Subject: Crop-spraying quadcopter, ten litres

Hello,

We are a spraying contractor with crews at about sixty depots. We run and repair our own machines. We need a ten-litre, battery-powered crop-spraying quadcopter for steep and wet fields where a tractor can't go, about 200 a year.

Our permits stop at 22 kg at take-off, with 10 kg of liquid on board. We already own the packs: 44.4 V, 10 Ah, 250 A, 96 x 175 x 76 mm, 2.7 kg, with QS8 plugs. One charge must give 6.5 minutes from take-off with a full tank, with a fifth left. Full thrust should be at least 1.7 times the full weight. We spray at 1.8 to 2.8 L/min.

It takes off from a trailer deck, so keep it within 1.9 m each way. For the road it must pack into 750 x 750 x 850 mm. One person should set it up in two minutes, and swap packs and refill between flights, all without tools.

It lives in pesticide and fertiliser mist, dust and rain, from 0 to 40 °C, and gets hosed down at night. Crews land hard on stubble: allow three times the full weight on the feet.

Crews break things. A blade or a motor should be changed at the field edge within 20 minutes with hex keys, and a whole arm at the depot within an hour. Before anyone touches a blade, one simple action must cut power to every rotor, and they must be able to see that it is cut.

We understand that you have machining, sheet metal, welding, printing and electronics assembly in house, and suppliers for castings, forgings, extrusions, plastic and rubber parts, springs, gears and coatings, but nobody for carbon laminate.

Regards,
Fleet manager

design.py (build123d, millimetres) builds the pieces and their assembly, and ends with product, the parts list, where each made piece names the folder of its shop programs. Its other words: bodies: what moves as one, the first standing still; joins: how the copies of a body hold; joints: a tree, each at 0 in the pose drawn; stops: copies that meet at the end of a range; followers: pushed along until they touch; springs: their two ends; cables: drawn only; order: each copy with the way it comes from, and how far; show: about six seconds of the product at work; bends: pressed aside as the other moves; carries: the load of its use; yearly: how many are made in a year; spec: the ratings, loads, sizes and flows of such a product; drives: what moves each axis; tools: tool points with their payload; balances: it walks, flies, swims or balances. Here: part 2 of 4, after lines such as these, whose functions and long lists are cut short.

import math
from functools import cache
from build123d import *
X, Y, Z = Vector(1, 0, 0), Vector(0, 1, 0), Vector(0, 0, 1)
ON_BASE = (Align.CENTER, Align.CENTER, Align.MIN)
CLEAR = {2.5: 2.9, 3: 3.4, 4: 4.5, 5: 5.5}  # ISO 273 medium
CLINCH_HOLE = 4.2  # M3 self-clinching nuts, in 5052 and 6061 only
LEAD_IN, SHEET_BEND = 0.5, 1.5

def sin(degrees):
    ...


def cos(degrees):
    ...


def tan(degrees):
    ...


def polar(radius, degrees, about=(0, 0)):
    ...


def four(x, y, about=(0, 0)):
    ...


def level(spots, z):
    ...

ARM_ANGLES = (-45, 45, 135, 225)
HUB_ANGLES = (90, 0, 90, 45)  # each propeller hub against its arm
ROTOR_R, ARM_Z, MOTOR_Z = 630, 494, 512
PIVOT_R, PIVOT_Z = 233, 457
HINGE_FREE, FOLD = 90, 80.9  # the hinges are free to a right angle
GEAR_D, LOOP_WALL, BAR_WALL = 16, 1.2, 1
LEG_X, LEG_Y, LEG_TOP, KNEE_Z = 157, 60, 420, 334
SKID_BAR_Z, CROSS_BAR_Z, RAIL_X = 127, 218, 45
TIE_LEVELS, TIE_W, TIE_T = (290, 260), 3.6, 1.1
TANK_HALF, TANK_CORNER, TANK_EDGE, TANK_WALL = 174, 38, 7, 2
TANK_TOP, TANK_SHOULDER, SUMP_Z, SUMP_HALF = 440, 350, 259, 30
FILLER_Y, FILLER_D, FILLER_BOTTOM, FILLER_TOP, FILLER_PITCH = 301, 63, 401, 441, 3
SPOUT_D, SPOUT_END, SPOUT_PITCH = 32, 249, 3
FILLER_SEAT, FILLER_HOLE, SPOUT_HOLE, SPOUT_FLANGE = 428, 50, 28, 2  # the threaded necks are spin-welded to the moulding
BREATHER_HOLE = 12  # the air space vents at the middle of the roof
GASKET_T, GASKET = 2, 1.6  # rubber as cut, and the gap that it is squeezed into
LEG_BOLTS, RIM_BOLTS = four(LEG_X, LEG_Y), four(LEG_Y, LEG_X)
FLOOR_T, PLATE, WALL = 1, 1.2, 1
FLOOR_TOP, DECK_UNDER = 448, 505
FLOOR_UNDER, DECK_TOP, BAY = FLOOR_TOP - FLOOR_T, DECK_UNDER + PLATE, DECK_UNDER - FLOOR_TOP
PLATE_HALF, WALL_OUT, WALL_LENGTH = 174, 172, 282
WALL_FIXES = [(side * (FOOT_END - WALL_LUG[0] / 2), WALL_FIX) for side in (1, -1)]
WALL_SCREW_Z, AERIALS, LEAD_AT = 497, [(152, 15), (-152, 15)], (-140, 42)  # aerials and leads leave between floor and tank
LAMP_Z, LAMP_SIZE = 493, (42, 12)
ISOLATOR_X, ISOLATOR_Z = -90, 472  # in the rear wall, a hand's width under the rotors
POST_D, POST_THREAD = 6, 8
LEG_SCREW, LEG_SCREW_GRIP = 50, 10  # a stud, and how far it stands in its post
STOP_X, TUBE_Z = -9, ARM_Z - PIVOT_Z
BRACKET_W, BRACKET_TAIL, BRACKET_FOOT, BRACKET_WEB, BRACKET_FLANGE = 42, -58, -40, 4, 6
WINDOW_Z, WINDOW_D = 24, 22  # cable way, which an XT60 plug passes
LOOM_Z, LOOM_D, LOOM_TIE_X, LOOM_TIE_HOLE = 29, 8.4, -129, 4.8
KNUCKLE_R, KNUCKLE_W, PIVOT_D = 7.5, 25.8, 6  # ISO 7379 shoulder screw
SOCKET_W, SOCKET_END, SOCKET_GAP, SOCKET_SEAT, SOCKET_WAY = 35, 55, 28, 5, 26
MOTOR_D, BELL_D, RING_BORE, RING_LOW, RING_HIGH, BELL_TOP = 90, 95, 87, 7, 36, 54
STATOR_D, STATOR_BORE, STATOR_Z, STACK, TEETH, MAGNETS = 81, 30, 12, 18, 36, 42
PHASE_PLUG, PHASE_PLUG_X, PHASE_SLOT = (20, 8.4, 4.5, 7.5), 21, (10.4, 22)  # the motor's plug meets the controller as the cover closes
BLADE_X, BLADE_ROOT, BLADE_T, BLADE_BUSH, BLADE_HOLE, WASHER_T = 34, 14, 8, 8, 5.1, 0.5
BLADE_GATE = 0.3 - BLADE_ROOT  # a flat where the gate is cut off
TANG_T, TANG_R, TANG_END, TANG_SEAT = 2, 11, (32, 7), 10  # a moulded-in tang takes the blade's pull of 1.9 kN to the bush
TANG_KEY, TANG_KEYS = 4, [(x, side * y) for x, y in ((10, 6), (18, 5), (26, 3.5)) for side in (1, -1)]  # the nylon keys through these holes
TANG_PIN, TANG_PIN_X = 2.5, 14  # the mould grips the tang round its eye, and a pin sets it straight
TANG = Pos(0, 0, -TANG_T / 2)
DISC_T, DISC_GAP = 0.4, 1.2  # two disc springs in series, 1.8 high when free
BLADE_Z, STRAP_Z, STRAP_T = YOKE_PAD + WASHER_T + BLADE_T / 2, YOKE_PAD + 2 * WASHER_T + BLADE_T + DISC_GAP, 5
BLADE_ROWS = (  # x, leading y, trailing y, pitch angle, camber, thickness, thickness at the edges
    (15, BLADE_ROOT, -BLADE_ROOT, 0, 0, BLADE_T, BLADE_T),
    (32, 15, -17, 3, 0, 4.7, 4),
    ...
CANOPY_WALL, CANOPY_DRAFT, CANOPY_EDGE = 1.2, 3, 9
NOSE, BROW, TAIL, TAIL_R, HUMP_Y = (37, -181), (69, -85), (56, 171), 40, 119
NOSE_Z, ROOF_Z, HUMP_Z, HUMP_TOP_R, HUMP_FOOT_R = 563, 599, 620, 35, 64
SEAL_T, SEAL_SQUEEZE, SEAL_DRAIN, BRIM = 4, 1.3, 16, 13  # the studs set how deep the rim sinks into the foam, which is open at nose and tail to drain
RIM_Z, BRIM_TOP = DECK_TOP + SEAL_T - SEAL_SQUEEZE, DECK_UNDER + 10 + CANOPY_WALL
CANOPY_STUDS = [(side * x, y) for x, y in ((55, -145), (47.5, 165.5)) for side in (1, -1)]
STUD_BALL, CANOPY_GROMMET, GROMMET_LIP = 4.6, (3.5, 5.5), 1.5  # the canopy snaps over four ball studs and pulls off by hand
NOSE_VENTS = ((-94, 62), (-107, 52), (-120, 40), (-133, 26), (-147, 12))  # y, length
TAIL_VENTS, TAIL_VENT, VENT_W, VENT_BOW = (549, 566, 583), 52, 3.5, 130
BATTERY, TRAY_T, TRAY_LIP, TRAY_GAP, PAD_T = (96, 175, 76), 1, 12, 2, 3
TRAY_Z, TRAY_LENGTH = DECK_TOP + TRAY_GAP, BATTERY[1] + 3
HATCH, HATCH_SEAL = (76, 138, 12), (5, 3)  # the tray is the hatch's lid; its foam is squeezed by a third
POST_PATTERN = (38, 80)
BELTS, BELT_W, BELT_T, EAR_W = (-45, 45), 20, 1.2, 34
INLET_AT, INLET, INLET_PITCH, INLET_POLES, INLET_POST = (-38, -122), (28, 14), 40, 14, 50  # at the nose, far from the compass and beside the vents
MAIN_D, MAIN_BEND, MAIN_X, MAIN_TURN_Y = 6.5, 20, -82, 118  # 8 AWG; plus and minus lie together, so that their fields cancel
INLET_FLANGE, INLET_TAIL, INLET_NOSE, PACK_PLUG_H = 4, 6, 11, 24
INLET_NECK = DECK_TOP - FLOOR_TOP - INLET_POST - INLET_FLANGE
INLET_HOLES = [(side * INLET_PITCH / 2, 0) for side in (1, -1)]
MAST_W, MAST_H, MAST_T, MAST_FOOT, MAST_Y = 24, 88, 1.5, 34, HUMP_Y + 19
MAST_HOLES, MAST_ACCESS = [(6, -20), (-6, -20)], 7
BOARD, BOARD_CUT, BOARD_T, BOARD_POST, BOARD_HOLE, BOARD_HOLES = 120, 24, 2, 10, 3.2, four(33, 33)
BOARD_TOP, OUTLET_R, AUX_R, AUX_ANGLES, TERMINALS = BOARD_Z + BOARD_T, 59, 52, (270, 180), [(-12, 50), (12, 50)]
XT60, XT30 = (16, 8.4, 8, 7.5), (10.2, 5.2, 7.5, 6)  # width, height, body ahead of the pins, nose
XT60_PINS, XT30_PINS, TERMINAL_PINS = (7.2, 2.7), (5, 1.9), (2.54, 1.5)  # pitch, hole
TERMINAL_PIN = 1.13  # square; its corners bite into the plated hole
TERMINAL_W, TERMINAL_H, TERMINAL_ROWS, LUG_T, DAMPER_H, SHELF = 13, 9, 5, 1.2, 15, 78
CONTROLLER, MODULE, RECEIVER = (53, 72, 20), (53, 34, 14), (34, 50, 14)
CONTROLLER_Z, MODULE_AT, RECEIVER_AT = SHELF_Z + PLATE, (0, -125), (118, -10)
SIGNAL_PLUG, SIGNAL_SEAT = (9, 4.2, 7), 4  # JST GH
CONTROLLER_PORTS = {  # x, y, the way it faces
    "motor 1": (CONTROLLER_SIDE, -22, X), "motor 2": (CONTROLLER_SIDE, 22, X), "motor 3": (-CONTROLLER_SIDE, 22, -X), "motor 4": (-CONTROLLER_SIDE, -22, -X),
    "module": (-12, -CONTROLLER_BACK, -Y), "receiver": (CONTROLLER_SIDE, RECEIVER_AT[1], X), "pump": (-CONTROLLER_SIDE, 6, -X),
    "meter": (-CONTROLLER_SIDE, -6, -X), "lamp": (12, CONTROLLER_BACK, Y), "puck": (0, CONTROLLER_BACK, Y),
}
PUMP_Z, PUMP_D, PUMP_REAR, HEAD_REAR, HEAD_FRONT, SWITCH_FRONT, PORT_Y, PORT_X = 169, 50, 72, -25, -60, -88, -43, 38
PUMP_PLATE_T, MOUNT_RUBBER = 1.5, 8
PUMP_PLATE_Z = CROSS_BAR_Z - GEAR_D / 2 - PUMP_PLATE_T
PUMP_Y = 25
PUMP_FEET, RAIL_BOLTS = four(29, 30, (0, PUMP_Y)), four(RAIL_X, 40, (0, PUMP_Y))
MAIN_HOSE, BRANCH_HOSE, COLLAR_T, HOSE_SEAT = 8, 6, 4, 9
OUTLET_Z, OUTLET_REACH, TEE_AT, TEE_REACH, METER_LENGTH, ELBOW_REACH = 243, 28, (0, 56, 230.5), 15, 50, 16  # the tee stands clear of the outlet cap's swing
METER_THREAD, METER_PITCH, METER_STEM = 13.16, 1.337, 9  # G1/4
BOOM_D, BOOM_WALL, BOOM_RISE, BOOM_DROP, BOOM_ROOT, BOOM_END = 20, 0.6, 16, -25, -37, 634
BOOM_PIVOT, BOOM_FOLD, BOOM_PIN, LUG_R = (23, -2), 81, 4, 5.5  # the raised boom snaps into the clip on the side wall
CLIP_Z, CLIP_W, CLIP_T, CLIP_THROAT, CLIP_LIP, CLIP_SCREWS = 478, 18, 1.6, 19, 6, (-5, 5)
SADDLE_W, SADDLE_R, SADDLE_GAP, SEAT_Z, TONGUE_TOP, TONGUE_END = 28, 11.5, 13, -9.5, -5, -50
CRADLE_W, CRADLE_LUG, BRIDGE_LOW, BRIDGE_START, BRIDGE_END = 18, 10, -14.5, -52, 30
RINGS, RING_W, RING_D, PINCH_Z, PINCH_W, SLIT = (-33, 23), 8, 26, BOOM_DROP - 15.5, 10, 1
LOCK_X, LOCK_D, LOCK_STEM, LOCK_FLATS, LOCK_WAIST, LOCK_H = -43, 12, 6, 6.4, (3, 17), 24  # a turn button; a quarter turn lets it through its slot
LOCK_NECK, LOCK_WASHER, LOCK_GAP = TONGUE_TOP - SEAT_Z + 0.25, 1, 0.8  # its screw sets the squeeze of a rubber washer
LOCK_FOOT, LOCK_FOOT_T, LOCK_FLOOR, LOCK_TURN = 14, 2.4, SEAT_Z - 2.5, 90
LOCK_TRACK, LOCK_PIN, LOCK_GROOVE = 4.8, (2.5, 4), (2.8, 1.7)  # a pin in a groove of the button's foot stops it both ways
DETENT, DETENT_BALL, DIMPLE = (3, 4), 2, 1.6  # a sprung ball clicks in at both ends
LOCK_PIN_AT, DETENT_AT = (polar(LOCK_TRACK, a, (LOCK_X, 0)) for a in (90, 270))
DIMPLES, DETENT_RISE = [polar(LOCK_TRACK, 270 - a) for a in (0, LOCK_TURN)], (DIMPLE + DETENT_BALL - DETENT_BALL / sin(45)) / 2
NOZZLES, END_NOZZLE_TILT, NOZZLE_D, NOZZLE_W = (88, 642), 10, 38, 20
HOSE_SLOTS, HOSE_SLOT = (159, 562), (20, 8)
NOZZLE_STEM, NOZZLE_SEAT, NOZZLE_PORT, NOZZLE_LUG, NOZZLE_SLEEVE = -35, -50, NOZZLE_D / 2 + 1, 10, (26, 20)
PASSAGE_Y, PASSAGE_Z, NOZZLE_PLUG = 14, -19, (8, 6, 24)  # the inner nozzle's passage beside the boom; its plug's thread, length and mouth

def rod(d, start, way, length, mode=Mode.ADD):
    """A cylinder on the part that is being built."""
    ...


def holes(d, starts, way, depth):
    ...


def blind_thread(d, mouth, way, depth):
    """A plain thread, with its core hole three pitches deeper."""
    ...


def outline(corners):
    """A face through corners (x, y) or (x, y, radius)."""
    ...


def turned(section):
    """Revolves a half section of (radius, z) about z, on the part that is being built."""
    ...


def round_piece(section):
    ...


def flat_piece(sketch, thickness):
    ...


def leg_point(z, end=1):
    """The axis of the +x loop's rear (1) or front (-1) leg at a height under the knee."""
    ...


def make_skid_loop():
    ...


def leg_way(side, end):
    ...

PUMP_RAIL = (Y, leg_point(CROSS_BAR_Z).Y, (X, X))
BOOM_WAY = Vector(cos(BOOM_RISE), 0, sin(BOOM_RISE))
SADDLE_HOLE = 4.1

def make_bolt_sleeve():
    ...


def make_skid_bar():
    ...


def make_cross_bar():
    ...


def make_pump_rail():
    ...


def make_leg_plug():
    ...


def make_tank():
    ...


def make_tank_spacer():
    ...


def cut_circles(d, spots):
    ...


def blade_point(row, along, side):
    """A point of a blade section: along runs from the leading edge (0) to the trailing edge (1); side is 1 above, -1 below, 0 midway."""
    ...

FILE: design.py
def blade_section(row):
    stations = [0, 0.05, 0.14, 0.28, 0.45, 0.63, 0.82, 1]
    upper, lower = ([blade_point(row, along, side) for along in stations] for side in (1, -1))
    return Face(Wire([Edge.make_spline(upper, parameters=stations), Edge.make_line(upper[-1], lower[-1]),
                      Edge.make_spline(lower, parameters=stations), Edge.make_line(lower[0], upper[0])]))


@cache
def make_blade_tang():
    neck, (end, half) = BLADE_ROWS[0][0], TANG_END
    with BuildSketch() as tang:
        add(outline([(neck, -TANG_R), (end, -half, 4), (end, half, 4), (neck, TANG_R), (-TANG_R, TANG_R, TANG_R), (-TANG_R, -TANG_R, TANG_R)]))
        cut_circles(BLADE_BUSH, [(0, 0)])
        cut_circles(TANG_KEY, TANG_KEYS)
        cut_circles(TANG_PIN, [(TANG_PIN_X, 0)])
    return flat_piece(tang.sketch, TANG_T)


def make_anticlockwise_blade():
    neck = BLADE_ROWS[0][0]
    root = outline([(neck, -BLADE_ROOT), (neck, BLADE_ROOT), (-BLADE_ROOT, BLADE_ROOT, BLADE_ROOT), (-BLADE_ROOT, -BLADE_ROOT, BLADE_ROOT)])
    with BuildPart() as blade:
        loft([blade_section(row) for row in BLADE_ROWS])
        extrude(root, BLADE_T / 2, both=True)
        add(TANG * make_blade_tang(), mode=Mode.SUBTRACT)
        Hole(TANG_SEAT / 2)
        holes(TANG_PIN, [(TANG_PIN_X, 0, TANG_T / 2)], -Z, BLADE_T)
        holes(BLADE_ROOT, [(BLADE_GATE, 0, 0)], -X, 1)
    return blade.part


def make_clockwise_blade():
    with BuildPart() as blade:
        mirror(make_anticlockwise_blade(), Plane.XZ)
    return blade.part


# Canopy

def canopy_plan(grow):
    """The canopy's foot, grown or shrunk all round."""
    half = [(*NOSE, 16), (*BROW, 40), (*TAIL, TAIL_R)]
    plan = outline(half + [(-x, y, r) for x, y, r in half[::-1]])
    return Face(plan.outer_wire().offset_2d(grow)) if grow else plan


@cache
def canopy_body(inset, low=RIM_Z):
    """The canopy's skin down to the height low, or with an inset the room under it."""
    fall = (ROOF_Z - NOSE_Z) / (BROW[1] - NOSE[1])
    roof, crown, far = ROOF_Z - inset, HUMP_Z - inset, NOSE[1] - 20
    side = outline([(far, RIM_Z - 20), (200, RIM_Z - 20), (200, roof), (BROW[1], roof, 30 - inset), (far, roof - fall * (BROW[1] - far))])
    hump = outline([(0, roof - 5), (80, roof - 5), (80, roof), (HUMP_FOOT_R - 0.4 * inset, roof, 24 + inset), (HUMP_TOP_R - 0.4 * inset, crown, 14 - inset), (0, crown)])
    with BuildPart() as top:
        extrude(Plane.YZ * side, 100, both=True)
        revolve(Plane((0, HUMP_Y, 0), x_dir=Y, z_dir=X) * hump, Axis((0, HUMP_Y, 0), Z))
    with BuildPart() as brim:
        extrude(Pos(0, 0, low) * canopy_plan(BRIM - inset + (BRIM_TOP - low) * tan(8)), BRIM_TOP - inset - low, dir=Z, taper=8)
        fillet(brim.edges().group_by(Axis.Z)[-1], 3 - inset)
    with BuildPart() as body:
        extrude(Pos(0, 0, BRIM_TOP - inset) * canopy_plan(-inset), HUMP_Z - RIM_Z, dir=Z, taper=CANOPY_DRAFT)
        add(top.part, mode=Mode.INTERSECT)
        walls = [f for f in body.faces() if abs(f.normal_at().Z) < 0.1]
        tops = [e for f in body.faces() if f.normal_at().Z > 0.1 for e in f.edges()]
        fillet([e for f in walls for e in f.edges() if any(e.is_same(t) for t in tops)], CANOPY_EDGE - inset)
        add(brim.part)
    return body.part


def nose_vent(y, length):
    """Start, middle and end of a bowed slot."""
    half = (length - VENT_W) / 2
    drop = VENT_BOW - math.sqrt(VENT_BOW ** 2 - half ** 2)
    return (-half, y - drop), (0, y), (half, y - drop)


def nose_vents():
    with BuildSketch() as vents:
        for vent in NOSE_VENTS:
            SlotArc(Edge.make_three_point_arc(*nose_vent(*vent)), VENT_W)
    return vents.sketch


def tail_vents():
    with BuildSketch(Plane.XZ.offset(-HUMP_Y)) as vents:
        with Locations(*[(0, z) for z in TAIL_VENTS]):
            SlotOverall(TAIL_VENT, VENT_W)
    return vents.sketch


def make_canopy():
    with BuildPart() as canopy:
        add(canopy_body(0))
        add(canopy_body(CANOPY_WALL, RIM_Z - 1), mode=Mode.SUBTRACT)
        extrude(nose_vents(), HUMP_Z, dir=Z, mode=Mode.SUBTRACT)
        extrude(tail_vents(), TAIL[1] - HUMP_Y + 1, dir=Y, mode=Mode.SUBTRACT)
        holes(CANOPY_GROMMET[1], level(CANOPY_STUDS, BRIM_TOP), -Z, 2 * CANOPY_WALL)
    return canopy.part


def make_canopy_seal():
    with BuildSketch() as seal:
        add(canopy_plan(BRIM + 2))
        add(canopy_plan(BRIM - 4), mode=Mode.SUBTRACT)
        with Locations((SEAL_DRAIN / 2, 0)):
            Rectangle(PLATE_HALF, 3 * PLATE_HALF, align=(Align.MIN, Align.CENTER), mode=Mode.INTERSECT)
    return flat_piece(seal.sketch, SEAL_T)


def make_hatch_seal():
    (width, length, corner), (band, thickness) = HATCH, HATCH_SEAL
    with BuildSketch() as seal:
        RectangleRounded(width + 2 * band, length + 2 * band, corner + band)
        RectangleRounded(*HATCH, mode=Mode.SUBTRACT)
    return flat_piece(seal.sketch, thickness)


def make_socket_seal():
    with BuildSketch() as seal:
        RectangleRounded(INLET[0] + 6, INLET[1] + 6, 4)
        RectangleRounded(*INLET, 2, mode=Mode.SUBTRACT)
    return flat_piece(seal.sketch, SEAL_T)


# Carriers

def make_battery_tray():
    end, outer = TRAY_LENGTH / 2, SHEET_BEND + TRAY_T
    side = outline([(-end, TRAY_LIP), (-end, 0, outer), (end, 0, outer), (end, TRAY_LIP), (end - TRAY_T, TRAY_LIP),
                    (end - TRAY_T, TRAY_T, SHEET_BEND), (TRAY_T - end, TRAY_T, SHEET_BEND), (TRAY_T - end, TRAY_LIP)])
    edge = BATTERY[0] / 2
    ear = outline([(edge, 0), (edge + outer, 0, outer), (edge + outer, TRAY_LIP), (edge + SHEET_BEND, TRAY_LIP), (edge + SHEET_BEND, TRAY_T, SHEET_BEND), (edge, TRAY_T)])
    with BuildPart() as tray:
        extrude(Plane.YZ * side, edge, dir=X)
        for y in BELTS:
            extrude(Plane.XZ.offset(-y) * ear, EAR_W / 2, both=True)
            with Locations((edge - SHEET_BEND, y, 0)):
                Box(2 * outer, BELT_W + 2, TRAY_T + PAD_T, align=(Align.MIN, Align.CENTER, Align.MIN), mode=Mode.SUBTRACT)
        mirror(about=Plane.YZ)
        holes(CLEAR[3], level(four(*POST_PATTERN), 0), Z, TRAY_T)
    return tray.part


def make_battery_pad():
    with BuildSketch() as pad:
        RectangleRounded(BATTERY[0] - 6, 2 * POST_PATTERN[1] - 12, 5)
    return flat_piece(pad.sketch, PAD_T)


def make_antenna_bracket():
    outer = SHEET_BEND + MAST_T
    side = outline([(-MAST_FOOT, 0), (0, 0, outer), (0, MAST_H, outer), (-MAST_FOOT, MAST_H), (-MAST_FOOT, MAST_H - MAST_T),
                    (-MAST_T, MAST_H - MAST_T, SHEET_BEND), (-MAST_T, MAST_T, SHEET_BEND), (-MAST_FOOT, MAST_T)])
    with BuildPart() as bracket:
        extrude(Plane.YZ * side, MAST_W / 2, both=True)
        holes(CLEAR[3], level(MAST_HOLES, 0), Z, MAST_T)
        holes(MAST_ACCESS, level(MAST_HOLES, MAST_H), -Z, MAST_T)  # the driver passes here
    return bracket.part


def make_controller_shelf():
    with BuildSketch() as shelf:
        RectangleRounded(SHELF, SHELF, 6)
        RectangleRounded(30, 48, 6, mode=Mode.SUBTRACT)
        cut_circles(CLEAR[3], BOARD_HOLES)
    return flat_piece(shelf.sketch, PLATE)


def make_distribution_board():
    with BuildSketch() as board:
        Rectangle(BOARD, BOARD)
        chamfer(board.vertices(), BOARD_CUT)
        cut_circles(BOARD_HOLE, BOARD_HOLES)
        for radius, angles, (pitch, d) in ((OUTLET_R, ARM_ANGLES, XT60_PINS), (AUX_R, AUX_ANGLES, XT30_PINS)):
            cut_circles(d, [polar(pitch / 2, a + side, polar(radius, a)) for a in angles for side in (90, -90)])
        with Locations(*TERMINALS), GridLocations(TERMINAL_PINS[0], TERMINAL_PINS[0], TERMINAL_ROWS, TERMINAL_ROWS):
            Circle(TERMINAL_PINS[1] / 2, mode=Mode.SUBTRACT)
    return flat_piece(board.sketch, BOARD_T)


TEE_SCREW = (TEE_AT[0], TEE_AT[1] - 11)


def make_pump_plate():
    with BuildSketch() as plate:
        with Locations((0, PUMP_Y)):
            RectangleRounded(2 * RAIL_X + GEAR_D, 96, 6)
        with Locations((0, PUMP_Y - 14)):
            RectangleRounded(40, 48, 8, mode=Mode.SUBTRACT)
        cut_circles(CLEAR[4], PUMP_FEET + RAIL_BOLTS)
        cut_circles(CLINCH_HOLE, [TEE_SCREW])
    return flat_piece(plate.sketch, PUMP_PLATE_T)


# Booms

def make_boom_saddle():
    horn = polar((BOOM_PIVOT[1] - SEAT_Z) / cos(35), HINGE_FREE - 90 + 35, BOOM_PIVOT)
    slot = GEAR_D / 2 + 0.15
    side = outline([(TONGUE_END, SEAT_Z), (-slot, SEAT_Z), (-slot, slot, 4.5), (slot, slot, 4.5), (slot, BOOM_PIVOT[1] - LUG_R),
                    (BOOM_PIVOT[0] + 4.5, BOOM_PIVOT[1] - LUG_R, LUG_R), horn, (horn[0] - 3, 4.5), (SADDLE_R, 4.5, 3.5), (SADDLE_R, SADDLE_R, 3.5),
                    (-SADDLE_R, SADDLE_R, 7), (-SADDLE_R, TONGUE_TOP, 1.7), (TONGUE_END, TONGUE_TOP)])
    half = SADDLE_W / 2
    plan = outline([(TONGUE_END, -half, 9), (40, -half), (40, half), (TONGUE_END, half, 9)])
    with BuildPart() as saddle:
        extrude(Plane.XZ * side, half, both=True)
        extrude(plan, 2 * SADDLE_R, both=True, mode=Mode.INTERSECT)
        with Locations((SADDLE_R, 0, 0)):
            Box(30, SADDLE_GAP, 30, align=(Align.MIN, Align.CENTER, Align.CENTER), mode=Mode.SUBTRACT)
        holes(SADDLE_HOLE, [(-SADDLE_R, 0, 0)], X, 2 * SADDLE_R)
        holes(BOOM_PIN + 0.1, [(BOOM_PIVOT[0], -half, BOOM_PIVOT[1])], Y, SADDLE_W)
        with BuildSketch(Plane.XY.offset(SEAT_Z)):
            with Locations((TONGUE_END, 0)):
                SlotCenterToCenter(2 * (LOCK_X + LOCK_D / 2 - TONGUE_END), LOCK_FLATS + 1)
        extrude(amount=TONGUE_TOP - SEAT_Z, mode=Mode.SUBTRACT)
    return saddle.part


def cradle_ring():
    with BuildSketch() as ring:
        with Locations((0, BOOM_DROP)):
            Circle(RING_D / 2)
            Rectangle(CRADLE_W, SEAT_Z - BOOM_DROP, align=(Align.CENTER, Align.MIN))
            Rectangle(PINCH_W, BOOM_DROP - PINCH_Z + 4, align=(Align.CENTER, Align.MAX))
        fillet(ring.vertices().filter_by_position(Axis.Y, PINCH_Z, BRIDGE_LOW).filter_by(lambda v: abs(v.X) < RING_D / 2 - 1), 3.5)
    return ring.sketch


def make_boom_cradle():
    x, z = BOOM_PIVOT
    lug = outline([(x - LUG_R, SEAT_Z), (x + LUG_R, SEAT_Z), (x + LUG_R, z + LUG_R, LUG_R), (x - LUG_R, z + LUG_R, LUG_R)])
    with BuildPart() as cradle:
        with Locations((BRIDGE_START, 0, BRIDGE_LOW)):
            Box(BRIDGE_END - BRIDGE_START, CRADLE_W, SEAT_Z - BRIDGE_LOW, align=(Align.MIN, Align.CENTER, Align.MIN))
        for at in RINGS:
            extrude(Plane.YZ.offset(at) * cradle_ring(), RING_W / 2, both=True)
        extrude(Plane.XZ * lug, CRADLE_LUG / 2, both=True)
        holes(BOOM_D + 0.1, [(TONGUE_END, 0, BOOM_DROP)], X, 100)
        with Locations((0, 0, PINCH_Z)):
            Box(100, SLIT, 16, mode=Mode.SUBTRACT)
        holes(3, [(at, 0, PINCH_Z) for at in RINGS], Y, RING_D)
        holes(CLEAR[3], [(at, 0, PINCH_Z) for at in RINGS], -Y, RING_D)
        holes(6, [(at, -PINCH_W / 2, PINCH_Z) for at in RINGS], -Y, RING_D)
        holes(BOOM_PIN + 0.1, [(x, -CRADLE_LUG, z)], Y, 2 * CRADLE_LUG)
        holes(CLEAR[3] - 0.2, [(LOCK_X, 0, SEAT_Z)], -Z, 6)
        holes(LOCK_FOOT + 0.25, [(LOCK_X, 0, LOCK_FLOOR)], Z, SEAT_Z - LOCK_FLOOR)
        for (d, _), at in ((LOCK_PIN, LOCK_PIN_AT), (DETENT, DETENT_AT)):
            holes(d - 0.02, [(*at, LOCK_FLOOR)], -Z, LOCK_FLOOR - BRIDGE_LOW)
    return cradle.part


LOCK_UNDER = -LOCK_NECK - LOCK_FOOT_T
LOCK_SECTION = [(0, LOCK_UNDER), (LOCK_FOOT / 2, LOCK_UNDER), (LOCK_FOOT / 2, -LOCK_NECK), (LOCK_STEM / 2, -LOCK_NECK), (LOCK_STEM / 2, 0), (LOCK_D / 2, 0),
                (LOCK_D / 2, LOCK_WAIST[0]), (LOCK_STEM / 2, LOCK_WAIST[0]), (LOCK_STEM / 2, LOCK_WAIST[1]), (LOCK_D / 2, LOCK_WAIST[1]), (LOCK_D / 2, LOCK_H), (0, LOCK_H)]


def lock_groove():
    with BuildSketch() as groove:
        SlotArc(Edge.make_three_point_arc(*[polar(LOCK_TRACK, 90 - LOCK_TURN * k / 2) for k in range(3)]), LOCK_GROOVE[0])
    return groove.sketch


def make_boom_lock():
    with BuildPart() as lock:
        turned(LOCK_SECTION)
        with GridLocations(LOCK_FLATS + LOCK_D, 0, 2, 1):
            Box(LOCK_D, LOCK_D, LOCK_H, align=ON_BASE, mode=Mode.SUBTRACT)
        blind_thread(3, (0, 0, LOCK_UNDER), Z, POST_THREAD)
        extrude(Pos(0, 0, LOCK_UNDER) * lock_groove(), LOCK_GROOVE[1], dir=Z, mode=Mode.SUBTRACT)
        with Locations(*level(DIMPLES, LOCK_UNDER)):
            Cone(DIMPLE / 2, 0, DIMPLE / 2, align=ON_BASE, mode=Mode.SUBTRACT)
    return lock.part


def make_boom_clip():
    """x points out from the side wall; the jaws lean as the raised boom does."""
    lean, (along, up), r = BOOM_RISE + BOOM_FOLD - 90, BOOM_PIVOT, BOOM_D / 2
    pivot = leg_point(SKID_BAR_Z, 0) + BOOM_WAY * along + BOOM_WAY.cross(Y) * up
    reach = pivot.X + (up - BOOM_DROP) / cos(lean) - (CLIP_Z - pivot.Z) * tan(lean) - WALL_OUT
    mouth = math.degrees(math.asin(CLIP_THROAT / BOOM_D))
    with BuildPart() as clip:
        with BuildSketch(Plane((reach, 0, 0), x_dir=(cos(lean), 0, sin(lean)), z_dir=(-sin(lean), 0, cos(lean)))):
            Circle(r + CLIP_T)
            Rectangle(2 * reach, 2 * CLIP_T, align=(Align.MAX, Align.CENTER))
            add(outline([(0, 0), polar(4 * r, -mouth), polar(4 * r, mouth)]), mode=Mode.SUBTRACT)
            for side, edge in ((1, Align.MIN), (-1, Align.MAX)):
                with Locations(polar(r, side * mouth)):
                    Rectangle(CLIP_LIP, CLIP_T, rotation=side * 30, align=(Align.MIN, edge))
            Circle(r, mode=Mode.SUBTRACT)
        extrude(amount=CLIP_W, both=True)
        Box(2 * reach, 4 * r, CLIP_W, align=(Align.MIN, Align.CENTER, Align.CENTER), mode=Mode.INTERSECT)
        Box(CLIP_T, CLIP_W, CLIP_W, align=(Align.MIN, Align.CENTER, Align.CENTER))
        holes(CLEAR[3], [(0, y, 0) for y in CLIP_SCREWS], X, CLIP_T)
        holes(6, [(CLIP_T, y, 0) for y in CLIP_SCREWS], X, reach)
    return clip.part


def hose_slots():
    with BuildSketch() as slots:
        with Locations(*[(x, 0) for x in HOSE_SLOTS]):
            SlotOverall(*HOSE_SLOT)
    return slots.sketch


def make_boom_tube():
    with BuildPart() as tube:
        with BuildSketch(Plane.YZ.offset(BOOM_ROOT)):
            Circle(BOOM_D / 2)
            Circle(BOOM_D / 2 - BOOM_WALL, mode=Mode.SUBTRACT)
        extrude(amount=BOOM_END - BOOM_ROOT)
        extrude(hose_slots(), BOOM_D, dir=Z, mode=Mode.SUBTRACT)
    return tube.part


# Standard parts

def hex_socket(flats, top, depth):
    with BuildSketch(Plane.XY.offset(top)) as key:
        RegularPolygon(flats / 2, 6, major_radius=False)
    extrude(key.sketch, -depth, mode=Mode.SUBTRACT)


def shank(d, length):
    return [(0, -length), (0.38 * d, -length), (d / 2, 0.12 * d - length), (d / 2, 0)]


@cache
def cap_screw(d, length):  # ISO 4762
    head = 0.75 * d + 0.5
    with BuildPart() as screw:
        turned(shank(d, length) + [(head, 0), (head, 0.9 * d), (0.9 * head, d), (0, d)])
        hex_socket({3: 2.5, 4: 3, 5: 4}[d], d, 0.55 * d)
    return screw.part


@cache
def button_screw(d, length):  # ISO 7380
    head = min(0.95 * d, 5.25)
    with BuildPart() as screw:
        turned(shank(d, length) + [(head, 0), (head, 0.08 * d), (0.7 * head, 0.55 * d, 0.4 * d), (0, 0.55 * d)])
        hex_socket({2.5: 1.5, 3: 2, 4: 2.5, 5: 3, 6: 4}[d], 0.55 * d, 0.35 * d)
    return screw.part


@cache
def lock_nut(d):  # ISO 10511
    flats, body, height = {3: (5.5, 2.4, 4), 4: (7, 3.2, 5), 5: (8, 4.7, 6.2)}[d]
    with BuildPart() as nut:
        with BuildSketch():
            RegularPolygon(flats / 2, 6, major_radius=False)
        extrude(amount=body)
        turned([(0, body), (0.47 * flats, body), (0.4 * flats, height), (0, height)])
        Hole(d / 2)
    return nut.part


PIVOT_THREAD = 9.5


def make_pivot_bolt():  # ISO 7379, 6 x 35
    with BuildPart() as bolt:
        turned(shank(5, SOCKET_W + PIVOT_THREAD)[:3] + [(2.5, -SOCKET_W), (PIVOT_D / 2 - 0.02, -SOCKET_W), (PIVOT_D / 2 - 0.02, 0), (5, 0), (5, 4), (4.5, 4.5), (0, 4.5)])
        hex_socket(3, 4.5, 2.5)
    return bolt.part


def dowel(d, length):  # ISO 2338 m6
    r, edge = d / 2 + 0.004, d / 10
    return round_piece([(0, 0), (r - edge, 0), (r, edge), (r, length - edge), (r - edge, length), (0, length)])


def hex_standoff(length):
    with BuildPart() as standoff:
        with BuildSketch():
            RegularPolygon(2.75, 6, major_radius=False)
        extrude(amount=length)
        for mouth, way in (((0, 0, 0), Z), ((0, 0, length), -Z)):
            holes(3, [mouth], way, POST_THREAD)
    return standoff.part


def grommet(bore, hole, sheet, rim=2):
    a, b, c, top = bore / 2, hole / 2, hole / 2 + rim, sheet + GROMMET_LIP
    return round_piece([(a, -GROMMET_LIP), (c, -GROMMET_LIP, 1), (c, 0), (b, 0), (b, sheet), (c, sheet), (c, top, 1), (a, top)])


def make_canopy_stud():
    seat, top, neck, ball = BRIM_TOP - CANOPY_WALL - GROMMET_LIP - DECK_TOP, BRIM_TOP + GROMMET_LIP - DECK_TOP, CANOPY_GROMMET[0] / 2, STUD_BALL / 2
    with BuildPart() as stud:
        turned(shank(3, 6) + [(neck, 0), (neck, top + 1), (0, top + 1)])
        with BuildSketch():
            RegularPolygon(2.75, 6, major_radius=False)
        extrude(amount=seat)
        with Locations((0, 0, top + math.sqrt(ball ** 2 - neck ** 2))):
            Sphere(ball)
    return stud.part


def edge_bush(bore, seat, length, flange):
    """A liner that is pushed into a hole or a tube's end, so that leads and hoses don't chafe."""
    a, b = bore / 2, seat / 2 + 0.02
    return round_piece([(a, -length), (b - 0.3, -length), (b, LEAD_IN - length), (b, 0), (flange / 2, 0), (flange / 2, 1.5), (a, 1.5, 1)])


def make_cable_bush():
    """Its slit membrane lets the plugs through and closes round the leads; x is up."""
    with BuildPart() as bush:
        add(edge_bush(WINDOW_D - 2, WINDOW_D, BRACKET_WEB - 0.1, WINDOW_D + 2))
        Cylinder(WINDOW_D / 2, 0.5, align=ON_BASE)
        holes(LOOM_D, [(LOOM_Z - WINDOW_Z, 0, 0)], Z, 0.5)
    return bush.part


def make_socket_liner():
    a, b, length = SOCKET_WAY / 2 - 1.2, SOCKET_WAY / 2 + 0.02, SOCKET_SEAT - STOP_X - 0.2
    return round_piece([(a, 0, 1.1), (b, 0), (b, length - LEAD_IN), (b - 0.3, length), (a, length, 0.8)])


def standoff_tie(bundle, height):
    r = LOOM_TIE_HOLE / 2
    with BuildPart() as tie:
        turned([(0, -FLOOR_T - 3), (r - 1, -FLOOR_T - 3), (r + 0.4, -FLOOR_T), (r, -FLOOR_T), (r, 0), (7, 0), (7, 1), (r, 2.5), (r, height), (0, height)])
        rod(bundle + 2 * TIE_T, (-3, 0, height), X, 6)
        holes(bundle, [(-3, 0, height)], X, 6)
    return tie.part


def make_loom_tie():
    return standoff_tie(LOOM_D, BOARD_TOP + XT60[1] / 2 - FLOOR_TOP)


def make_lead_tie():
    return standoff_tie(2 * MAIN_D + 0.4, ISOLATOR_Z - FLOOR_TOP)


def make_detent_body():
    r, bore, length = DETENT[0] / 2, DETENT_BALL / 2 + 0.03, DETENT[1]
    return round_piece([(0, -length), (r - 0.2, -length), (r, 0.2 - length), (r, 0), (bore, 0), (bore, -DETENT_BALL - 0.1), (0, -DETENT_BALL - 0.1)])


def make_detent_ball():
    with BuildPart() as ball:
        Sphere(DETENT_BALL / 2)
    return ball.part


def make_blade_spring():  # DIN 2093 C 16 x 8.2, as fitted
    half = DISC_GAP / 2
    return round_piece([(7.9, 0), (7.9, DISC_T), (4.4, half), (7.9, DISC_GAP - DISC_T), (7.9, DISC_GAP), (7.4, DISC_GAP), (4.1, half + DISC_T), (4.1, half - DISC_T), (7.4, 0)])


def make_cable_tie():
    with BuildSketch() as bundle:
        Circle(GEAR_D / 2)
        with Locations((GEAR_D / 2 + 1, 0)):
            Circle(3.6)
        slant = math.degrees(math.acos((GEAR_D / 2 - 3.6) / (GEAR_D / 2 + 1)))
        add(outline([polar(GEAR_D / 2, slant), polar(GEAR_D / 2, -slant), *[polar(3.6, a, (GEAR_D / 2 + 1, 0)) for a in (-slant, slant)]]))
    with BuildSketch() as band:
        add(Face(bundle.face().outer_wire().offset_2d(TIE_T)))
        with Locations((GEAR_D / 2 + 7, 0)):
            Rectangle(4, 5)
        add(bundle.sketch, mode=Mode.SUBTRACT)
    return flat_piece(band.sketch, TIE_W)


def bobbin(thread, d, height, stud):
    """A rubber mount with a stud below and a nut above."""
    r, nut = thread / 2, height - min(height - 2, 7)
    return round_piece([(0, -stud), (r, -stud), (r, 0), (d / 2, 0), (d / 2, height), (r, height), (r, nut), (0, nut)])


# Bought units

def make_stator():
    with BuildPart() as stator:
        with BuildSketch(Plane.XY.offset(STATOR_Z)):
            Circle(29)
            with PolarLocations(STATOR_D / 2 - 6.5, TEETH):
                Rectangle(12, 2.4)
            with PolarLocations(STATOR_D / 2 - 0.7, TEETH):
                Rectangle(1.2, 5.4)
            Circle(STATOR_BORE / 2, mode=Mode.SUBTRACT)
            cut_circles(9, [polar(21.5, 45 * k) for k in range(1, 8)])
        extrude(amount=STACK)
        with Locations((0, 0, STATOR_Z + STACK / 2)), PolarLocations(34.2, TEETH):  # coils
            Box(9, 4.8, STACK + 5)
    return stator.part


def make_magnet_ring():
    with BuildPart() as ring:
        turned([(RING_BORE / 2, RING_LOW), (MOTOR_D / 2, RING_LOW), (MOTOR_D / 2, RING_HIGH), (RING_BORE / 2, RING_HIGH)])
        with Locations((0, 0, STATOR_Z + STACK / 2)), PolarLocations(STATOR_D / 2 + 1.9, MAGNETS):
            Box(2.8, 5, STACK)
    return ring.part


ESC = (66, 36, 15)


def cased_unit(size, corner=3):
    with BuildPart() as unit:
        with BuildSketch():
            RectangleRounded(size[0], size[1], corner)
        extrude(amount=size[2])
        fillet(unit.edges().group_by(Axis.Z)[-1], corner / 2)
    return unit.part


def make_speed_controller():
    width, height, body, nose = PHASE_PLUG
    top = Plane((PHASE_PLUG_X, 0, ESC[2]), x_dir=Y, z_dir=Z)
    with BuildPart() as controller:
        add(cased_unit(ESC))
        extrude(top * keyed(width, height, 0), body, dir=Z)
        extrude(top * keyed(width - 2, height - 2, 0), body + nose, dir=Z)
    return controller.part


def make_phase_plug():
    width, height, _, nose = PHASE_PLUG
    with BuildPart() as plug:
        extrude(keyed(width, height, 0), PLUG_GRIP + nose, dir=-Z)
        extrude(Pos(0, 0, -PLUG_GRIP) * keyed(width - 2 - PLUG_PINCH, height - 2 - PLUG_PINCH, 0), nose, dir=-Z, mode=Mode.SUBTRACT)
    return plug.part


def controller_port(name):
    x, y, out = CONTROLLER_PORTS[name]
    return Plane((x, y, CONTROLLER[2] / 2), x_dir=Z.cross(out), z_dir=out).offset(-SIGNAL_SEAT)


def make_flight_controller():
    with BuildPart() as controller:
        add(cased_unit(CONTROLLER))
        for port in map(controller_port, CONTROLLER_PORTS):
            extrude(port * keyed(SIGNAL_PLUG[0] - PLUG_PINCH, SIGNAL_PLUG[1] - PLUG_PINCH, 0), SIGNAL_SEAT, dir=port.z_dir, mode=Mode.SUBTRACT)
    return controller.part


def make_signal_plug():
    return flat_piece(keyed(*SIGNAL_PLUG[:2], 0), SIGNAL_PLUG[2])


def make_battery_belt():
    """About the pack's underside: under it, out through the tray's ears, and over its top."""
    side, ear, lip = BATTERY[0] / 2, BATTERY[0] / 2 + SHEET_BEND + TRAY_T, TRAY_LIP - TRAY_T - PAD_T
    halves = [[(ear + t, -t), (ear + t, lip), (side + t, BATTERY[2] - 8), (side + t, BATTERY[2] + t, 4 + t)] for t in (BELT_T, 0)]
    outer, inner = (outline(half + [(-x, z, *r) for x, z, *r in half[::-1]]) for half in halves)
    with BuildPart() as belt:
        extrude(Plane.XZ * (outer - inner), BELT_W / 2, both=True)
    return belt.part


def make_satellite_puck():
    return round_piece([(0, 0), (26, 0), (26, 14, 6), (0, 14)])


def make_status_lamp():
    with BuildPart() as lamp:
        with BuildSketch():
            RectangleRounded(LAMP_SIZE[0] + 8, LAMP_SIZE[1] + 8, 3)
        extrude(amount=-7)
        with BuildSketch():
            RectangleRounded(*LAMP_SIZE, 2)
        extrude(amount=3)
    return lamp.part


def keyed(width, height, middle):
    """The section of an XT connector: two corners are cut, so it fits one way only."""
    w, h, key = width / 2, height / 2, height / 3
    return outline([(-w, middle - h), (w - key, middle - h), (w, middle - h + key), (w, middle + h - key), (w - key, middle + h), (-w, middle + h)])


def board_socket(width, height, body, nose):
    with BuildPart() as socket:
        extrude(Plane.YZ.offset(-2) * keyed(width, height, height / 2), body + 2, dir=X)
        extrude(Plane.YZ.offset(body) * keyed(width - 2, height - 2, height / 2), nose, dir=X)
    return socket.part


PLUG_GRIP, PLUG_PINCH = 9, 0.04


def lead_plug(width, height, body, nose):
    with BuildPart() as plug:
        extrude(Plane.YZ.offset(body) * keyed(width, height - 0.2, height / 2), nose + PLUG_GRIP, dir=X)
        extrude(Plane.YZ.offset(body) * keyed(width - 2 - PLUG_PINCH, height - 2 - PLUG_PINCH, height / 2), nose, dir=X, mode=Mode.SUBTRACT)
    return plug.part

def panel_socket():
    """Fitted from inside the box, so that it comes with its leads; z = 0 is the front of its flange."""
    with BuildPart() as socket:
        with BuildSketch():
            RectangleRounded(INLET_PITCH + 9, INLET[1] + 6, 4)
            cut_circles(CLEAR[3], INLET_HOLES)
        extrude(amount=-INLET_FLANGE)
        with BuildSketch(Plane.XY.offset(INLET_NECK)):
            RectangleRounded(*INLET, 2)
        extrude(amount=-INLET_NECK - INLET_FLANGE - INLET_TAIL)
        extrude(keyed(INLET[0] - 3, INLET[1] - 3, 0), INLET_NECK + INLET_NOSE, dir=Z)
    return socket.part


def make_battery_plug():
    with BuildPart() as plug:
        extrude(keyed(*INLET, 0), PACK_PLUG_H, dir=Z)
        extrude(keyed(INLET[0] - 3 - PLUG_PINCH, INLET[1] - 3 - PLUG_PINCH, 0), INLET_NOSE, dir=Z, mode=Mode.SUBTRACT)
    return plug.part


def make_isolator_key():
    with BuildPart() as key:
        add(make_battery_plug())
        with BuildSketch(Plane.XY.offset(PACK_PLUG_H)):
            RectangleRounded(INLET[0] + 10, INLET[1] + 4, 4)
        extrude(amount=-3)
    return key.part


def make_power_terminal():
    pitch = TERMINAL_PINS[0]
    with BuildPart() as terminal:
        Box(TERMINAL_W, TERMINAL_W, TERMINAL_H, align=ON_BASE)
        holes(6, [(0, 0, TERMINAL_H)], -Z, TERMINAL_H - 1)
        with Locations((0, 0, -3.5)), GridLocations(pitch, pitch, TERMINAL_ROWS, TERMINAL_ROWS):
            Box(TERMINAL_PIN, TERMINAL_PIN, 3.5, align=ON_BASE)
    return terminal.part


LUG_REACH, LUG_BARREL, BOOT_T, BOOT_H, BOOT_GRIP = 22, 8, 1, 15, 0.25  # the boot is stretched over its terminal


def make_cable_lug():
    with BuildPart() as lug:
        extrude(outline([(-3.5, 12), (3.5, 12), (6, 4), (6, -6, 6), (-6, -6, 6), (-6, 4)]), LUG_T, dir=Z)
        rod(LUG_BARREL, (0, 9, LUG_T / 2), Y, LUG_REACH - 9)
        Hole(3.2)
    return lug.part


def make_terminal_boot():
    from_back, length = (Align.CENTER, Align.MAX, Align.MIN), LUG_REACH + TERMINAL_W / 2
    with BuildPart() as boot:
        with Locations((0, LUG_REACH, 0)):
            Box(TERMINAL_W + 2 * BOOT_T, length + BOOT_T, BOOT_H, align=from_back)
            Box(TERMINAL_W - 2 * BOOT_GRIP, length - BOOT_GRIP, BOOT_H - BOOT_T, align=from_back, mode=Mode.SUBTRACT)
    return boot.part


COUPLER_D, COUPLER_LENGTH = 11, 26


def make_pump_coupler():
    r, half = COUPLER_D / 2, COUPLER_LENGTH / 2
    return round_piece([(0, -half), (r - 1, -half), (r, 6 - half), (r, half - 6), (r - 1, half), (0, half)])


PUMP_TOP = PUMP_PLATE_Z - MOUNT_RUBBER - PUMP_Z
HEAD_SCREWS, SWITCH_SCREWS = [(x, HEAD_FRONT, z) for x, z in four(19.5, 16)], [(x, SWITCH_FRONT + 6, x) for x in (10, -10)]


def make_pump_motor():
    with BuildPart() as motor:
        rod(PUMP_D, (0, HEAD_REAR, 0), Y, PUMP_REAR - HEAD_REAR)
        fillet(motor.edges().group_by(Axis.Y)[-1], 5)
        with Locations((0, PUMP_Y, 0)):
            Box(40, 72, PUMP_TOP, align=ON_BASE)
        with BuildSketch(Plane.XY.offset(PUMP_TOP)):
            with Locations((0, PUMP_Y)):
                RectangleRounded(72, 76, 7)
            cut_circles(4, PUMP_FEET)
        extrude(amount=-6)
        with BuildSketch(Plane.XZ.offset(-HEAD_REAR)):
            RectangleRounded(PUMP_D + 4, PUMP_D + 1, 10)
        extrude(amount=-10)
        holes(3, HEAD_SCREWS, Y, HEAD_REAR - HEAD_FRONT + 8)
        holes(PUMP_D - 12, [(0, HEAD_REAR, 0)], Y, 70)
    return motor.part


def make_pump_rotor():
    with BuildPart() as rotor:
        rod(PUMP_D - 12.2, (0, HEAD_REAR + 0.1, 0), Y, 69.8)
        rod(6, (0, HEAD_REAR + 1, 0), -Y, 4)
        rod(12, (1, HEAD_REAR - 3, 0), -Y, 5)  # eccentric
    return rotor.part


def make_pump_head():
    with BuildPart() as head:
        with BuildSketch(Plane.XZ.offset(-HEAD_REAR)):
            RectangleRounded(PUMP_D + 4, PUMP_D, 10)
        extrude(amount=HEAD_REAR - HEAD_FRONT)
        fillet(head.edges().group_by(Axis.Y)[0], 4)
        rod(16, (0, PORT_Y, 0), X, PORT_X)
        rod(22, (0, PORT_Y, 0), -X, PORT_X)
        holes(CLEAR[3], HEAD_SCREWS, Y, HEAD_REAR - HEAD_FRONT)
        holes(3, [(x, HEAD_FRONT, z) for x, _, z in SWITCH_SCREWS], Y, 10)
        holes(16, [(0, HEAD_REAR, 0)], -Y, 9)
        holes(MAIN_HOSE - 2, [(-PORT_X, PORT_Y, 0)], X, 2 * PORT_X)  # diaphragm and valves
        holes(METER_THREAD, [(-PORT_X, PORT_Y, 0)], X, METER_STEM + GASKET)
        holes(MAIN_HOSE, [(PORT_X, PORT_Y, 0)], -X, 14)
        holes(MAIN_HOSE + 2, [(PORT_X, PORT_Y, 0)], -X, COLLAR_T)
    return head.part


def make_pressure_switch():
    with BuildPart() as switch:
        with BuildSketch(Plane.XZ.offset(-HEAD_FRONT)):
            RectangleRounded(31, 34, 4)
        extrude(amount=HEAD_FRONT - SWITCH_FRONT - 6)
        rod(12, (0, SWITCH_FRONT, 0), Y, 6)
        holes(CLEAR[3], SWITCH_SCREWS, Y, HEAD_FRONT - SWITCH_FRONT)
    return switch.part


def make_flow_meter():
    with BuildPart() as meter:
        rod(14, (0, 0, 0), -X, METER_LENGTH)
        rod(19, (-12, 0, 0), -X, 22)
        rod(18, (0, 0, 0), -X, 3)
        rod(METER_THREAD, (0, 0, 0), X, METER_STEM)
        holes(MAIN_HOSE - 2, [(METER_STEM, 0, 0)], -X, METER_LENGTH)
        holes(MAIN_HOSE, [(-METER_LENGTH, 0, 0)], X, 16)
        holes(MAIN_HOSE + 2, [(-METER_LENGTH, 0, 0)], X, COLLAR_T)
    return meter.part


def push_in_ports(hose, ports):
    """Barrels of a push-in fitting, each (start, way, length), bored for the hose and its release collar."""
    for start, way, length in ports:
        rod(hose + 5, start, way, length)
    for start, way, length in ports:
        mouth = Vector(start) + way * length
        holes(hose - 2, [mouth], -way, length + 2)
        holes(hose, [mouth], -way, HOSE_SEAT)
        holes(hose + 2, [mouth], -way, COLLAR_T)


def release_collar(hose):
    r = hose / 2
    return round_piece([(r + 0.1, -COLLAR_T), (r + 1, -COLLAR_T), (r + 1, 0), (r + 3, 0), (r + 3, COLLAR_T, 1), (r + 0.1, COLLAR_T)])


def make_elbow():
    with BuildPart() as elbow:
        rod(MAIN_HOSE + 6, (-8, 0, 0), X, 17)
        rod(MAIN_HOSE, (0, 0, 0), X, ELBOW_REACH + 16)
        push_in_ports(MAIN_HOSE, [((0, 0, 0), Z, ELBOW_REACH)])
        holes(MAIN_HOSE - 2.5, [(0, 0, 0)], X, ELBOW_REACH + 16)
    return elbow.part


TEE_WAYS, TEE_FOOT = (-X, X, Y), PUMP_PLATE_Z + PUMP_PLATE_T - TEE_AT[2]


def make_tee():
    with BuildPart() as tee:
        rod(14, (0, 0, TEE_FOOT), Z, 7 - TEE_FOOT)
        with BuildSketch(Plane.XY.offset(TEE_FOOT)):
            with Locations((0, -6)):
                RectangleRounded(10, 20, 4)
            cut_circles(CLEAR[3], [(0, TEE_SCREW[1] - TEE_AT[1])])
        extrude(amount=3)
        push_in_ports(MAIN_HOSE, [((0, 0, 0), way, TEE_REACH) for way in TEE_WAYS])
    return tee.part


WYE_REACH, WYE_HALF = 17, 6.2


def make_wye():
    with BuildPart() as wye:
        with BuildSketch(Plane.XY.offset(-4)):
            SlotCenterToCenter(2 * WYE_HALF, 14)
        extrude(amount=8)
        push_in_ports(MAIN_HOSE, [((0, 0, 0), -Z, WYE_REACH)])
        push_in_ports(BRANCH_HOSE, [((side * WYE_HALF, 0, 0), Z, WYE_REACH) for side in (1, -1)])
        Box(2 * WYE_HALF + 5, 5, 5, mode=Mode.SUBTRACT)
    return wye.part


def ribbed_cap(d, low, high, ribs):
    rod(d, (0, 0, low), Z, high - low)
    with Locations((0, 0, low + 1)), PolarLocations(d / 2, ribs):
        Box(2, 2, high - low - 2, align=ON_BASE)


def make_filler_neck():
    bore, pilot, r, low = FILLER_HOLE / 2 - 2, FILLER_HOLE / 2 - 0.1, FILLER_D / 2, FILLER_SEAT - FILLER_TOP
    return round_piece([(bore, low - TANK_WALL), (pilot, low - TANK_WALL), (pilot, low), (r, low), (r, 0), (r - 4.5, 0), (r - 4.5, low + 4), (bore, low + 2)])


def make_outlet_neck():
    bore, pilot, r, under = SPOUT_HOLE / 2 - 3, SPOUT_HOLE / 2 - 0.1, SPOUT_D / 2, SUMP_Z - SPOUT_FLANGE
    return round_piece([(bore, SPOUT_END), (r, SPOUT_END), (r, under), (r + 6, under), (r + 6, SUMP_Z), (pilot, SUMP_Z), (pilot, SUMP_Z + TANK_WALL), (bore, SUMP_Z + TANK_WALL)])


def make_filler_cap():
    with BuildPart() as cap:
        ribbed_cap(FILLER_D + 7, -12, GASKET + 2.5, 30)
        holes(FILLER_D, [(0, 0, GASKET)], -Z, 20)
    return cap.part


def make_breather():
    """Lets air in and out under its hood; the float that shuts it against liquid is left undrawn"""
    r = BREATHER_HOLE / 2 - 0.1
    with BuildPart() as breather:
        turned([(3, -12), (r, -12), (r, 0), (11, 0), (11, 4.5, 1), (0, 4.5), (0, 3.5), (3, 3.5)])
        holes(2.5, [(-11, 0, 2)], X, 22)
    return breather.part


OUTLET_WAY, STRAINER_D = Vector(cos(30), sin(30), 0), 24.4  # the flange lies inside the gasket, and limits its squeeze
OUTLET_SEAT, OUTLET_TOP = SPOUT_END - GASKET, SUMP_Z - SPOUT_FLANGE - 0.5


def make_outlet_cap():
    with BuildPart() as cap:
        ribbed_cap(SPOUT_D + 8, OUTLET_SEAT + 3, OUTLET_TOP, 16)
        rod(SPOUT_D + 6, (0, 0, OUTLET_Z - 5), Z, 13)
        push_in_ports(MAIN_HOSE, [(OUTLET_WAY * 12 + Z * OUTLET_Z, OUTLET_WAY, OUTLET_REACH - 12)])
        holes(SPOUT_D, [(0, 0, OUTLET_SEAT)], Z, 20)
        holes(21, [(0, 0, OUTLET_Z - 3.5)], Z, 20)
        holes(MAIN_HOSE - 2, [Z * OUTLET_Z], OUTLET_WAY, 12)
    return cap.part


def make_strainer():
    with BuildPart() as strainer:
        r = STRAINER_D / 2
        turned([(10, 0), (r, 0), (r, GASKET), (10.5, GASKET), (10.5, 22), (0, 22), (0, 21.5), (10, 21.5)])
        with Locations((0, 0, 11)), PolarLocations(10, 16):
            Box(4, 2, 18, mode=Mode.SUBTRACT)  # mesh
    return strainer.part


# Each pinch lug: z along its screw, -y away from the boom
INNER_PINCH, END_PINCH = Pos(0, -21, 0), Pos(-(NOZZLE_W + NOZZLE_SLEEVE[1]) / 2 - 2, 0, 16) * Rot(-90, 0, 0)
END_STEM = Vector(-sin(END_NOZZLE_TILT), 0, -cos(END_NOZZLE_TILT))


def nozzle_blank(down):
    with BuildPart() as blank:
        rod(NOZZLE_D, (-NOZZLE_W / 2, 0, 0), X, NOZZLE_W)
        fillet(blank.edges().filter_by(GeomType.CIRCLE), 3)
        rod(16, (0, 0, 0), down, -NOZZLE_STEM)
        rod(20, down * -NOZZLE_STEM, down, NOZZLE_STEM - NOZZLE_SEAT)
    return blank.part


def pinch_clamp(lug, seat_end, slit_length):
    """The lug, the boom's seat and the slit, on the part that is being built."""
    with Locations(lug * Pos(0, 1, 0)):
        Box(NOZZLE_LUG, NOZZLE_LUG, NOZZLE_LUG)
    holes(BOOM_D, [(seat_end, 0, 0)], -X, 2 * NOZZLE_W)
    with Locations(lug):
        Box(slit_length, 26, SLIT, mode=Mode.SUBTRACT)
        Cylinder(1.5, NOZZLE_LUG + 4, mode=Mode.SUBTRACT)
        Cylinder(CLEAR[3] / 2, NOZZLE_LUG, align=ON_BASE, mode=Mode.SUBTRACT)
    with Locations(lug * Pos(0, 0, NOZZLE_LUG / 2)):
        Cylinder(3.25, NOZZLE_D / 2, align=ON_BASE, mode=Mode.SUBTRACT)


def make_inner_nozzle_body():
    """Three straight bores: down from the push-in port beside the boom, across under it from a plugged mouth, and down the stem."""
    d, length, mouth = NOZZLE_PLUG
    with BuildPart() as body:
        add(nozzle_blank(-Z))
        rod(d + 5, (0, 0, PASSAGE_Z), Y, mouth)
        push_in_ports(BRANCH_HOSE, [((0, PASSAGE_Y, PASSAGE_Z + 1), Z, NOZZLE_PORT - PASSAGE_Z - 1)])
        pinch_clamp(INNER_PINCH, NOZZLE_W, 2 * NOZZLE_W)
        holes(5, [(0, 0, PASSAGE_Z)], Y, mouth)
        holes(d, [(0, mouth, PASSAGE_Z)], -Y, length + 1)
        holes(10, [(0, 0, -13.5)], -Z, 50)
    return body.part


def make_end_nozzle_body():
    """Caps the boom; the passage runs straight from the push-in port to the stem, beyond the tube's end."""
    d, length = NOZZLE_SLEEVE
    with BuildPart() as body:
        add(nozzle_blank(END_STEM))
        rod(d, (-NOZZLE_W / 2, 0, 0), -X, length)
        push_in_ports(BRANCH_HOSE, [((0, 0, 0), Z, NOZZLE_PORT)])
        pinch_clamp(END_PINCH, BOOM_END - NOZZLES[1], length + 2)
        holes(10, [(0, 0, 0)], END_STEM, 60)
    return body.part


def make_nozzle_plug():
    with BuildPart() as plug:
        turned(shank(*NOZZLE_PLUG[:2]) + [(0, 0)])
        hex_socket(4, 0, 3)
    return plug.part


TIP_FLANGE = NOZZLE_SEAT - GASKET - 2
CAP_END = TIP_FLANGE - 5


def make_nozzle_cap():
    with BuildPart() as cap:
        ribbed_cap(29, CAP_END, NOZZLE_STEM + 1, 8)
        holes(20, [(0, 0, TIP_FLANGE)], Z, 30)
        holes(13.4, [(0, 0, CAP_END)], Z, 10)
    return cap.part


def make_nozzle_tip():
    with BuildPart() as tip:
        end = CAP_END - 6
        turned([(0.7, end), (6.5, end, 2), (6.5, TIP_FLANGE), (9.5, TIP_FLANGE), (9.5, TIP_FLANGE + 2), (3, TIP_FLANGE + 2), (3, end + 5), (0.7, end + 3)])
        extrude(Plane.YZ * outline([(0, end + 2), (-1.5, end - 1), (1.5, end - 1)]), 10, both=True, mode=Mode.SUBTRACT)
    return tip.part


def make_nozzle_screen():
    with BuildPart() as screen:
        low = TIP_FLANGE + 2
        turned([(2.5, low), (6, low), (6, NOZZLE_SEAT), (3.5, NOZZLE_SEAT), (3.5, low + 20), (0, low + 20), (0, low + 19), (2.5, low + 19)])
        with Locations((0, 0, low + 11)), PolarLocations(3, 6):
            Box(3, 1.5, 13, mode=Mode.SUBTRACT)  # mesh
    return screen.part


# Places

def facing(at, out):
    return Plane(at, z_dir=out).location


def upright(spots, z, out=Z):
    return [facing(at, out) for at in level(spots, z)]


def within(frames, places):
    return [frame * place for frame in frames for place in places]


def placed(piece, frames, places=(Location(),)):
    return [place * piece for place in within(frames, places)]


def point(frame, *at):
    return (frame * Pos(*at)).position


def heading(frame, way):
    return point(frame, *way) - frame.position


def on_leg(z):
    """A frame on the rear leg of the -x side: z up the tube, x toward the leads, which lie ahead of it."""
    at, way = leg_point(z), leg_way(-1, 1)
    return Plane((-at.X, at.Y, z), x_dir=way * way.Y - Y, z_dir=way).location


CORNERS, SIDES = [Rot(0, 0, a) for a in ARM_ANGLES], [Rot(0, 0, 0), Rot(0, 0, 180)]
HINGES = within(CORNERS, [Pos(PIVOT_R, 0, PIVOT_Z)])
MOTORS = within(CORNERS, [Pos(ROTOR_R, 0, MOTOR_Z)])
ROTORS = [motor * Rot(0, 0, a) for motor, a in zip(MOTORS, HUB_ANGLES)]
HUBS = within(ROTORS, [Pos(0, 0, BELL_TOP)])
BLADE_SEATS = within(SIDES, [Pos(BLADE_X, 0, BLADE_Z)])
BLADES = within(HUBS, BLADE_SEATS)
SKID_BARS = within(SIDES, [Pos(leg_point(SKID_BAR_Z, 0))])
BOOMS = within(SKID_BARS, [Rot(0, -BOOM_RISE, 0)])
INNER_NOZZLE, END_NOZZLE = (Pos(x, 0, BOOM_DROP) for x in NOZZLES)
SPRAYS = within(BOOMS, [INNER_NOZZLE, END_NOZZLE * Rot(0, END_NOZZLE_TILT, 0)])
OUTLETS = within(CORNERS, [Pos(OUTLET_R, 0, BOARD_TOP)])
AUXES = [Rot(0, 0, a) * Pos(AUX_R, 0, BOARD_TOP) for a in AUX_ANGLES]
PUMP, METER, FILLER = Pos(0, 0, PUMP_Z), Pos(-PORT_X, PORT_Y, PUMP_Z), Pos(0, FILLER_Y, FILLER_TOP)
ELBOW = METER * Pos(-METER_LENGTH - ELBOW_REACH, 0, 0)
WYES = [Plane((48, -38, 84), x_dir=Y, z_dir=(0.2, 0, -1)).location, Plane((-42, 88, 66), x_dir=X, z_dir=(0, -1, -0.9)).location]
OUTLET_PORT, PUMP_PORT = facing(OUTLET_WAY * OUTLET_REACH + Z * OUTLET_Z, OUTLET_WAY), facing((PORT_X, PORT_Y, PUMP_Z), X)
METER_PORT, ELBOW_PORT = METER * facing((-METER_LENGTH, 0, 0), -X), ELBOW * Pos(0, 0, ELBOW_REACH)
TEE_PORTS = [facing(Vector(TEE_AT) + way * TEE_REACH, way) for way in TEE_WAYS]
WYE_INLETS = within(WYES, [facing((0, 0, -WYE_REACH), -Z)])
WYE_OUTLETS = within(WYES, [Pos(side * WYE_HALF, 0, WYE_REACH) for side in (1, -1)])
MAIN_PORTS = [OUTLET_PORT, METER_PORT, ELBOW_PORT, *TEE_PORTS, *WYE_INLETS, PUMP_PORT]
NOZZLE_PORTS = within(BOOMS, [INNER_NOZZLE * Pos(0, PASSAGE_Y, NOZZLE_PORT), END_NOZZLE * Pos(0, 0, NOZZLE_PORT)])
WALLS = [Rot(0, 0, a) * Plane((WALL_OUT, 0, FLOOR_TOP), x_dir=-Y, z_dir=-X).location for a in (0, 180, 270, 90)]
SIDE_WALLS, FRONT_WALL, REAR_WALL = WALLS[:2], WALLS[2], WALLS[3]
CLINCH_NUTS = [*within(WALLS, [facing((x, y, z), way) for x, z in WALL_FIXES for y, way in ((WALL, Y), (BAY - WALL, -Y))]),
               *within(SIDE_WALLS, [Pos(x, CLIP_Z - FLOOR_TOP, WALL) for x in CLIP_SCREWS]), *upright([TEE_SCREW], PUMP_PLATE_Z, -Z)]
PACK_SOCKET = Pos(*INLET_AT, DECK_TOP - INLET_NECK) * Rot(0, 0, 90)
ISOLATOR = Plane((ISOLATOR_X, WALL_OUT - WALL, ISOLATOR_Z), x_dir=X, z_dir=Y).location
SIGNAL_PLUGS = {name: Pos(0, 0, CONTROLLER_Z) * controller_port(name).location for name in CONTROLLER_PORTS}
LEAD_KNEE, LEAD_TIED = Vector(-178, LEAD_AT[1], 358), point(on_leg(TIE_LEVELS[0] + 12), GEAR_D / 2 + 2, 0, 0)
COUPLER = Plane(LEAD_KNEE, x_dir=X.cross(LEAD_TIED - LEAD_KNEE), z_dir=LEAD_TIED - LEAD_KNEE).offset(COUPLER_LENGTH).location

if __name__ == "__main__":
    assembly = Compound(children=[
        *placed(make_skid_loop(), SIDES),  # Skid loop
        *placed(make_skid_bar(), SKID_BARS),  # Skid bar
        *placed(make_cross_bar(), SIDES, [Pos(0, PUMP_RAIL[1], CROSS_BAR_Z)]),  # Cross bar
        *placed(make_pump_rail(), upright([(RAIL_X, 0), (-RAIL_X, 0)], CROSS_BAR_Z)),  # Pump rail
        *placed(make_leg_plug(), upright(LEG_BOLTS, LEG_TOP)),  # Leg plug
        *placed(make_bolt_sleeve(), within(BOOMS, [facing(X * (-GEAR_D / 2), X)]) + upright(RAIL_BOLTS, CROSS_BAR_Z - GEAR_D / 2)),  # Bolt sleeve
        *placed(make_cable_tie(), [on_leg(z) for z in TIE_LEVELS]),  # Cable tie
        COUPLER * make_pump_coupler(),  # Pump coupler-1
        Location() * make_tank(),  # Tank-1
        *placed(make_tank_spacer(), upright(LEG_BOLTS + RIM_BOLTS, TANK_TOP)),  # Tank spacer
        *placed(round_piece(shank(5, LEG_SCREW) + [(0, 0)]), upright(LEG_BOLTS, FLOOR_TOP + WALL + LEG_SCREW_GRIP)),  # Leg screw
